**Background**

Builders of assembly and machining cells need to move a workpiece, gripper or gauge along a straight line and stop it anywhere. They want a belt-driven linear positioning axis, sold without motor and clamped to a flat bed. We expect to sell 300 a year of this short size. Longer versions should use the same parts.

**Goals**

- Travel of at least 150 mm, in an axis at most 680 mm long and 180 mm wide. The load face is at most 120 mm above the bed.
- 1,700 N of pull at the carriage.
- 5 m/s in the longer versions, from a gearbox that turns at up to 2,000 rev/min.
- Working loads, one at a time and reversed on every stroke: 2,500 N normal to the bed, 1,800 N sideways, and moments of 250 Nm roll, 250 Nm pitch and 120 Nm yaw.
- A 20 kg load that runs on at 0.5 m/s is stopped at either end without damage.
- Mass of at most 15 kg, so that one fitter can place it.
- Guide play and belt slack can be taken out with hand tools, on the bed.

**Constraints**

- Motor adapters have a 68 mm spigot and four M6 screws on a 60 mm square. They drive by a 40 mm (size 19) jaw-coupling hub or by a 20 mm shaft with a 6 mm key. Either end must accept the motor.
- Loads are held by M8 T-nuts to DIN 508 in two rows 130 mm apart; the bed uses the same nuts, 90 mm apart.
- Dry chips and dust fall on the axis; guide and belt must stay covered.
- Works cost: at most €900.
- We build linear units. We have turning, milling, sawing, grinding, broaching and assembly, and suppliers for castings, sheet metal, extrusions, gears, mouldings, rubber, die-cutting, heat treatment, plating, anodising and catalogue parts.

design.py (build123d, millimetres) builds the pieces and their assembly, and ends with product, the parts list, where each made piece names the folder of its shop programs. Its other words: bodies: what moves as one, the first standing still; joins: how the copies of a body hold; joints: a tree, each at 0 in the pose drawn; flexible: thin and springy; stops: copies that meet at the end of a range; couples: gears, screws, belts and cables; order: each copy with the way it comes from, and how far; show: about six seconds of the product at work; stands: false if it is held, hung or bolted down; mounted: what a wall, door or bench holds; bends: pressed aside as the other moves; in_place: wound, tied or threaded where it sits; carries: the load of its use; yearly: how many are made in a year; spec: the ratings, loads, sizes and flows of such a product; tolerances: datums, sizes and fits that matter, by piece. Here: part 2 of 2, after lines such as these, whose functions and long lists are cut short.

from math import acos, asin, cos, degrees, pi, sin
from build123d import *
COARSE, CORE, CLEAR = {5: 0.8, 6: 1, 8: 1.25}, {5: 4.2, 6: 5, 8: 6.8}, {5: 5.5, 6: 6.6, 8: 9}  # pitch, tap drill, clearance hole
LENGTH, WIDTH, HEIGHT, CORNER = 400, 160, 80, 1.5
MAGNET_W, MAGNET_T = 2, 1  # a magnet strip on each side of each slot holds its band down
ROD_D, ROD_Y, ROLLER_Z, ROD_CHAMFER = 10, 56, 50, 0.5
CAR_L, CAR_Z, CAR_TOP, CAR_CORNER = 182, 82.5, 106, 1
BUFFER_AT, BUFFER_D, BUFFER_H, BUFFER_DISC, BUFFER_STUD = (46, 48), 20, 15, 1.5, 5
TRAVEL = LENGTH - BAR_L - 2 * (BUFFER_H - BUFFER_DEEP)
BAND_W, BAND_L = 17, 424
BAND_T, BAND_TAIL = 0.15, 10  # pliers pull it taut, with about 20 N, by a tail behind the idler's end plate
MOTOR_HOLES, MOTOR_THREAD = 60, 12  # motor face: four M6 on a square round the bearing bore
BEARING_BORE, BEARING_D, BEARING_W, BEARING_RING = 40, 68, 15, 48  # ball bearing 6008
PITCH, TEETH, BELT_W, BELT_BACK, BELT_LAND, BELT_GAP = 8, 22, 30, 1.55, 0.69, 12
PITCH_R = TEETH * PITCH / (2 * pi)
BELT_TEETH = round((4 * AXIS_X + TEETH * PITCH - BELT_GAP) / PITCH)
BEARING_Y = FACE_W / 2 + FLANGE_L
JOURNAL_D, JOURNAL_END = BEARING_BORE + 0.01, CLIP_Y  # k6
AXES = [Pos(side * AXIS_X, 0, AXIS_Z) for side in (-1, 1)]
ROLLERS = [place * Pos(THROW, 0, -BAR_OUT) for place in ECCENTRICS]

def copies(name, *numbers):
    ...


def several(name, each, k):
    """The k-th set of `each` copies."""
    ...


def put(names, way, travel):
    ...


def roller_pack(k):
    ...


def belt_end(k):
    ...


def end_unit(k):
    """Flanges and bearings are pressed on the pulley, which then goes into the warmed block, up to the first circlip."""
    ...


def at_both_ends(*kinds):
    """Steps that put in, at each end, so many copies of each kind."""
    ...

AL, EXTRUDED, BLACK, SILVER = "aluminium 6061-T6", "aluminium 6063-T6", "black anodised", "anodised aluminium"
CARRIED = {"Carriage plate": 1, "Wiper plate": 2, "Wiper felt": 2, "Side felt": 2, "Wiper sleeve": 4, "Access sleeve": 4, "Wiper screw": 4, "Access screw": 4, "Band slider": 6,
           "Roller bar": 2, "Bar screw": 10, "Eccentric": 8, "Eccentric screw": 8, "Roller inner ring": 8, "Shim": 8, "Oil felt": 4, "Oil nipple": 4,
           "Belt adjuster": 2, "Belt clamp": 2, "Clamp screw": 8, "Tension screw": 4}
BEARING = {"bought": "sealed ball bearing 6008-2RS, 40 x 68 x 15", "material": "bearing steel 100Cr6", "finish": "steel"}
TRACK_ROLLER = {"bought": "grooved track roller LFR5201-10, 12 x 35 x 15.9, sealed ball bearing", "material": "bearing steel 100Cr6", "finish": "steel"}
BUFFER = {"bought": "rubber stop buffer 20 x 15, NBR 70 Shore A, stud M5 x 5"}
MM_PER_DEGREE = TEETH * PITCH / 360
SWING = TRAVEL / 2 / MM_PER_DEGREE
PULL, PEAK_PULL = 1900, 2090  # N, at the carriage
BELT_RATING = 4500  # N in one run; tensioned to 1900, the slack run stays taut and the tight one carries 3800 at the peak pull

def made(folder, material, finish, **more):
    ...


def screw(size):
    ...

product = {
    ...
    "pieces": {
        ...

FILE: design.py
        "Block cover": made("block_cover", "TPE", "black plastic"),
        "Carriage plate": made("carriage_plate", AL, SILVER),
        "Wiper plate": made("wiper_plate", "acetal (POM)", "black plastic"),
        "Wiper felt": made("wiper_felt", "felt", "black felt"),
        "Side felt": made("side_felt", "felt", "black felt"),
        "Band slider": made("band_slider", "acetal (POM)", "white plastic"),
        "Roller bar": made("roller_bar", AL, "aluminium"),
        "Eccentric": made("eccentric", "free-cutting steel 11SMnPb30", "blackened steel"),

        "Oil felt": made("oil_felt", "felt", "felt"),
        "Belt adjuster": made("belt_adjuster", AL, "aluminium"),
        "Belt clamp": made("belt_clamp", AL, "aluminium"),
        "Belt": {"bought": f"timing belt round-tooth 8 mm, 30 wide, open, {BELT_TEETH * PITCH} long, polyurethane with steel cords, {BELT_RATING} N",
                 "material": "rubber", "finish": "black rubber", "grams": 250, "flexible": True},
        "Cover band": {"bought": f"cover strip {BAND_W} x {BAND_T}, full-hard magnetic stainless steel with rounded edges, cut from the roll",
                       "material": "stainless spring steel 301", "finish": "stainless steel", "grams": 9, "flexible": True},
        "Magnet strip": {"bought": f"flexible magnet strip {MAGNET_W} x {MAGNET_T}, self-adhesive, cut from the roll", "material": "rubber", "finish": "black rubber", "grams": 3},
        "Buffer": {**BUFFER, "material": "rubber NBR", "finish": "black rubber", "grams": 5},
        "Buffer stud": {**BUFFER, "material": "zinc steel", "finish": "zinc steel", "grams": 4.6,
                        "threads": [{"male": True, "d": 5, "pitch": COARSE[5], "from": [0, 0, -BUFFER_STUD], "to": [0, 0, 0]}]},
        "Bearing inner ring": {**BEARING, "grams": 70},
        "Bearing outer ring": {**BEARING, "grams": 120},
        "Roller inner ring": {**TRACK_ROLLER, "grams": 16},
        "Roller": {**TRACK_ROLLER, "grams": 50},
        "Circlip": {"bought": "bore circlip DIN 472 68 x 2.5, groove 71 x 2.65", "material": "spring steel", "finish": "steel", "grams": 19},
        "Shim": {"bought": "shim ring 12 x 18 x 2, steel, DIN 988", "material": "steel", "finish": "steel", "grams": 2.2},
        "Wiper sleeve": {"bought": "compression limiter M5, 5.3 x 7 x 10, steel", "material": "steel", "finish": "zinc steel", "grams": 1.3},
        "Access sleeve": {"bought": "compression limiter M8, 8.4 x 11 x 7, steel", "material": "steel", "finish": "zinc steel", "grams": 2.2},
        "Oil nipple": {"bought": "funnel grease nipple M6, DIN 3405 A", "material": "zinc steel", "finish": "zinc steel", "grams": 2,
                       "threads": [{"male": True, "d": 6, "pitch": 1, "from": [0, 0, -5], "to": [0, 0, 0]}]},
        "Upper plate screw": screw("ISO4762 M6x20"),
        "Lower plate screw": screw("ISO4762 M8x20"),
        "Block screw": screw("ISO4762 M8x16"),
        "Bar screw": screw("ISO4762 M6x40"),
        "Wiper screw": screw("ISO4762 M5x20"),
        "Access screw": screw("ISO4762 M8x20"),
        "Eccentric screw": screw("ISO10642 M6x35"),
        "Clamp screw": screw("ISO10642 M5x16"),
        "Band screw": screw("ISO4026 M5x10"),
        "Tension screw": screw("ISO4026 M8x16"),
    },
    "bodies": {
        "frame": [],
        # Eccentrics (0.5 mm either way) and belt adjusters (6 mm inward each) are set with a key and then locked; they have no joints
        "carriage": [copy for name, count in CARRIED.items() for copy in several(name, count, 0)],
        **{name: copies("Pulley", k + 1) + several("Pulley flange", 2, k) + several("Bearing inner ring", 2, k) for k, name in enumerate(("drive pulley", "idler pulley"))},
        **{f"roller {n}": copies("Roller", n) for n in range(1, 9)},
    },
    "joins": [
        *[[rod, "Guide profile-1", "crimp"] for rod in several("Guide rod", 4, 0)],  # the seats' lips are rolled shut on the rods once these are in
        *[[strip, "Guide profile-1", "glue"] for strip in several("Magnet strip", 6, 0)],
        *[[felt, "Carriage plate-1", "glue"] for felt in several("Side felt", 2, 0)],  # contact adhesive on the groove's floor
        *[[cap, "Guide profile-1", "snap"] for cap in several("Service cap", 2, 0)],
        *[[f"Bearing inner ring-{n}", f"Pulley-{(n + 1) // 2}", "press"] for n in range(1, 5)],
        *[[f"Bearing outer ring-{n}", f"Pulley block-{(n + 1) // 2}", "press"] for n in range(1, 5)],
        *[[f"Circlip-{n}", f"Pulley block-{(n + 1) // 2}", "snap"] for n in range(1, 5)],
        *[[f"Block cover-{n}", f"Pulley block-{n // 2 + 1}", "press"] for n in range(1, 4)],
        *[[grub, "Carriage plate-1", "glue"] for grub in several("Tension screw", 4, 0)],  # thread lock
        *[[f"Clamp screw-{n}", f"Belt adjuster-{(n + 3) // 4}", "glue"] for n in range(1, 9)],  # thread lock
    ],
    "joints": [
        {"name": "drive", "type": "hinge", "on": "frame", "moves": "drive pulley", "at": AXES[0].position, "axis": [0, 1, 0], "range": [-SWING, SWING]},
        {"name": "idler", "type": "hinge", "on": "frame", "moves": "idler pulley", "at": AXES[1].position, "axis": [0, 1, 0]},
        {"name": "travel", "type": "slide", "on": "frame", "moves": "carriage", "at": [0, 0, ROLLER_Z], "axis": [1, 0, 0], "range": [-TRAVEL / 2, TRAVEL / 2]},
        *[{"name": f"roll {k + 1}", "type": "hinge", "on": "carriage", "moves": f"roller {k + 1}", "at": place.position, "axis": [0, 1, 0]} for k, place in enumerate(ROLLERS)],
    ],
    "stops": [{"joint": "travel", "at": side * TRAVEL / 2, "between": ["Roller bar-2", f"Buffer-{n}"]} for n, side in ((1, -1), (4, 1))],
    "couples": [  # the belt is open: its loop is closed through the clamps, adjusters, tension screws and carriage plate
        {"follows": "idler", "drive": "drive", "between": ["Pulley-2", "Pulley-1"], "belt": "Belt-1"},
        {"follows": "travel", "drive": "drive", "ratio": MM_PER_DEGREE, "between": ["Belt clamp-1", "Pulley-1"], "belt": "Belt-1"},
        *[{"follows": f"roll {k + 1}", "drive": "travel", "between": [f"Roller-{k + 1}", f"Guide rod-{k // 4 * 2 + k % 2 + 1}"], "friction": True} for k in range(8)],
    ],
    # The clamps pull the belt round, and the bands' lifted stretch travels with the sliders, clear of wiper plates, carriage and adjusters.
    "bends": [
        *[[f"Cover band-{n}", other] for n in (1, 2, 3) for other in copies("Band slider", 4 - n, 3 + n) + copies("Wiper plate", 1, 2) + copies("Wiper felt", 1, 2)],
        *[[f"Cover band-{n}", "Carriage plate-1"] for n in (1, 3)],
        *[["Cover band-2", f"Belt adjuster-{n}"] for n in (1, 2)],
        *[["Belt-1", f"Belt clamp-{n}"] for n in (1, 2)],
    ],
    "order": [
        {"put": ["Guide profile-1"]},
        put(several("Guide rod", 4, 0), (1, 0, 0), LENGTH + 10),
        put(several("Magnet strip", 6, 0), (0, 0, 1), 10),
        roller_pack(0), roller_pack(1),
        {"group": "carriage", "steps": [{"put": ["Carriage plate-1"]}, put(["@pack 1"], (0, 0, -1), 20), put(["@pack 2"], (0, 0, -1), 20),
                                        put(several("Bar screw", 10, 0), (0, 0, -1), 50), put(several("Side felt", 2, 0), (0, 0, -1), 10)]},
        # The bar screws stay slack until the rollers have centred both bars on the rods, and are then tightened through the profile's floor
        put(["@carriage"], (1, 0, 0), 320),
        # In the shop the belt is threaded through both end units and clamped outside the profile, before adjusters and units go home
        {"put": ["Belt-1"], "in_place": "threaded"},
        belt_end(0), put(["@belt end 1"], (-1, 0, 0), 210),
        belt_end(1), put(["@belt end 2"], (1, 0, 0), 210),
        *end_unit(0), put(["@end 1"], (-1, 0, 0), 30),
        *end_unit(1), put(["@end 2"], (1, 0, 0), 30),
        *at_both_ends(("Upper plate screw", 2, 30), ("Lower plate screw", 2, 30), ("Tension screw", 2, 50)),
        {"put": several("Cover band", 3, 0), "in_place": "threaded"},
        *at_both_ends(("Band slider", 3, 45)),  # threaded on their bands outside the carriage
        put(several("Band screw", 12, 0), (0, 0, 1), 15),
        put(several("Wiper felt", 2, 0), (0, 0, 1), 30),
        *at_both_ends(("Wiper plate", 1, 20), ("Wiper sleeve", 2, 20), ("Access sleeve", 2, 20), ("Wiper screw", 2, 30), ("Access screw", 2, 30)),
        put(["Service cap-1"], (0, -1, 0), 15), put(["Service cap-2"], (0, 1, 0), 15),
        put(copies("Block cover", 1, 3), (0, 1, 0), 15), put(["Block cover-2"], (0, -1, 0), 15),
    ],
    "show": [{"move": {"drive": 0.55 * SWING}, "seconds": 1.5}, {"move": {"drive": -0.55 * SWING}, "seconds": 3}, {"move": {"drive": 0}, "seconds": 1.5}],
    "carries": [{"on": ["Carriage plate-1"], "newtons": 3500}],
    "spec": {
        "work": [{"drive": "drive", "by": "motor", "out": "travel", "travel": TRAVEL, "newtons": PULL}],
        "loads": [  # static ratings, and the belt's peak pull
            *[{"on": "Carriage plate-1", "newtons": newtons, "way": way, "at": [0, 0, CAR_TOP]}
              for newtons, way in ((PEAK_PULL, [1, 0, 0]), (3000, [0, 1, 0]), (3500, [0, 0, 1]))],
            # Roll 400, pitch 360 and yaw 180 Nm, each as a force on an arm of 1 m
            *[{"on": "Carriage plate-1", "newtons": newtons, "way": way, "at": [*arm, CAR_TOP]}
              for newtons, way, arm in ((400, [0, 0, -1], (0, 1000)), (360, [0, 0, -1], (1000, 0)), (180, [0, 1, 0], (1000, 0)))],
            {"joint": "drive", "newton_metres": PEAK_PULL * PITCH_R / 1000}],
        "size": [614, 160, 106],
        "mates": [["Pulley block-1", f"holes {MOTOR_HOLES}"]],
    },

    # js6 about the journals' size as drawn is 40 k6
    "tolerances": {"Pulley": {"features": [{"at": [0, JOURNAL_D / 2, side * (BEARING_Y + BEARING_W / 2)], "size": "js6"} for side in (-1, 1)]}},
    "stands": False, "mounted": ["Guide profile-1"],
}
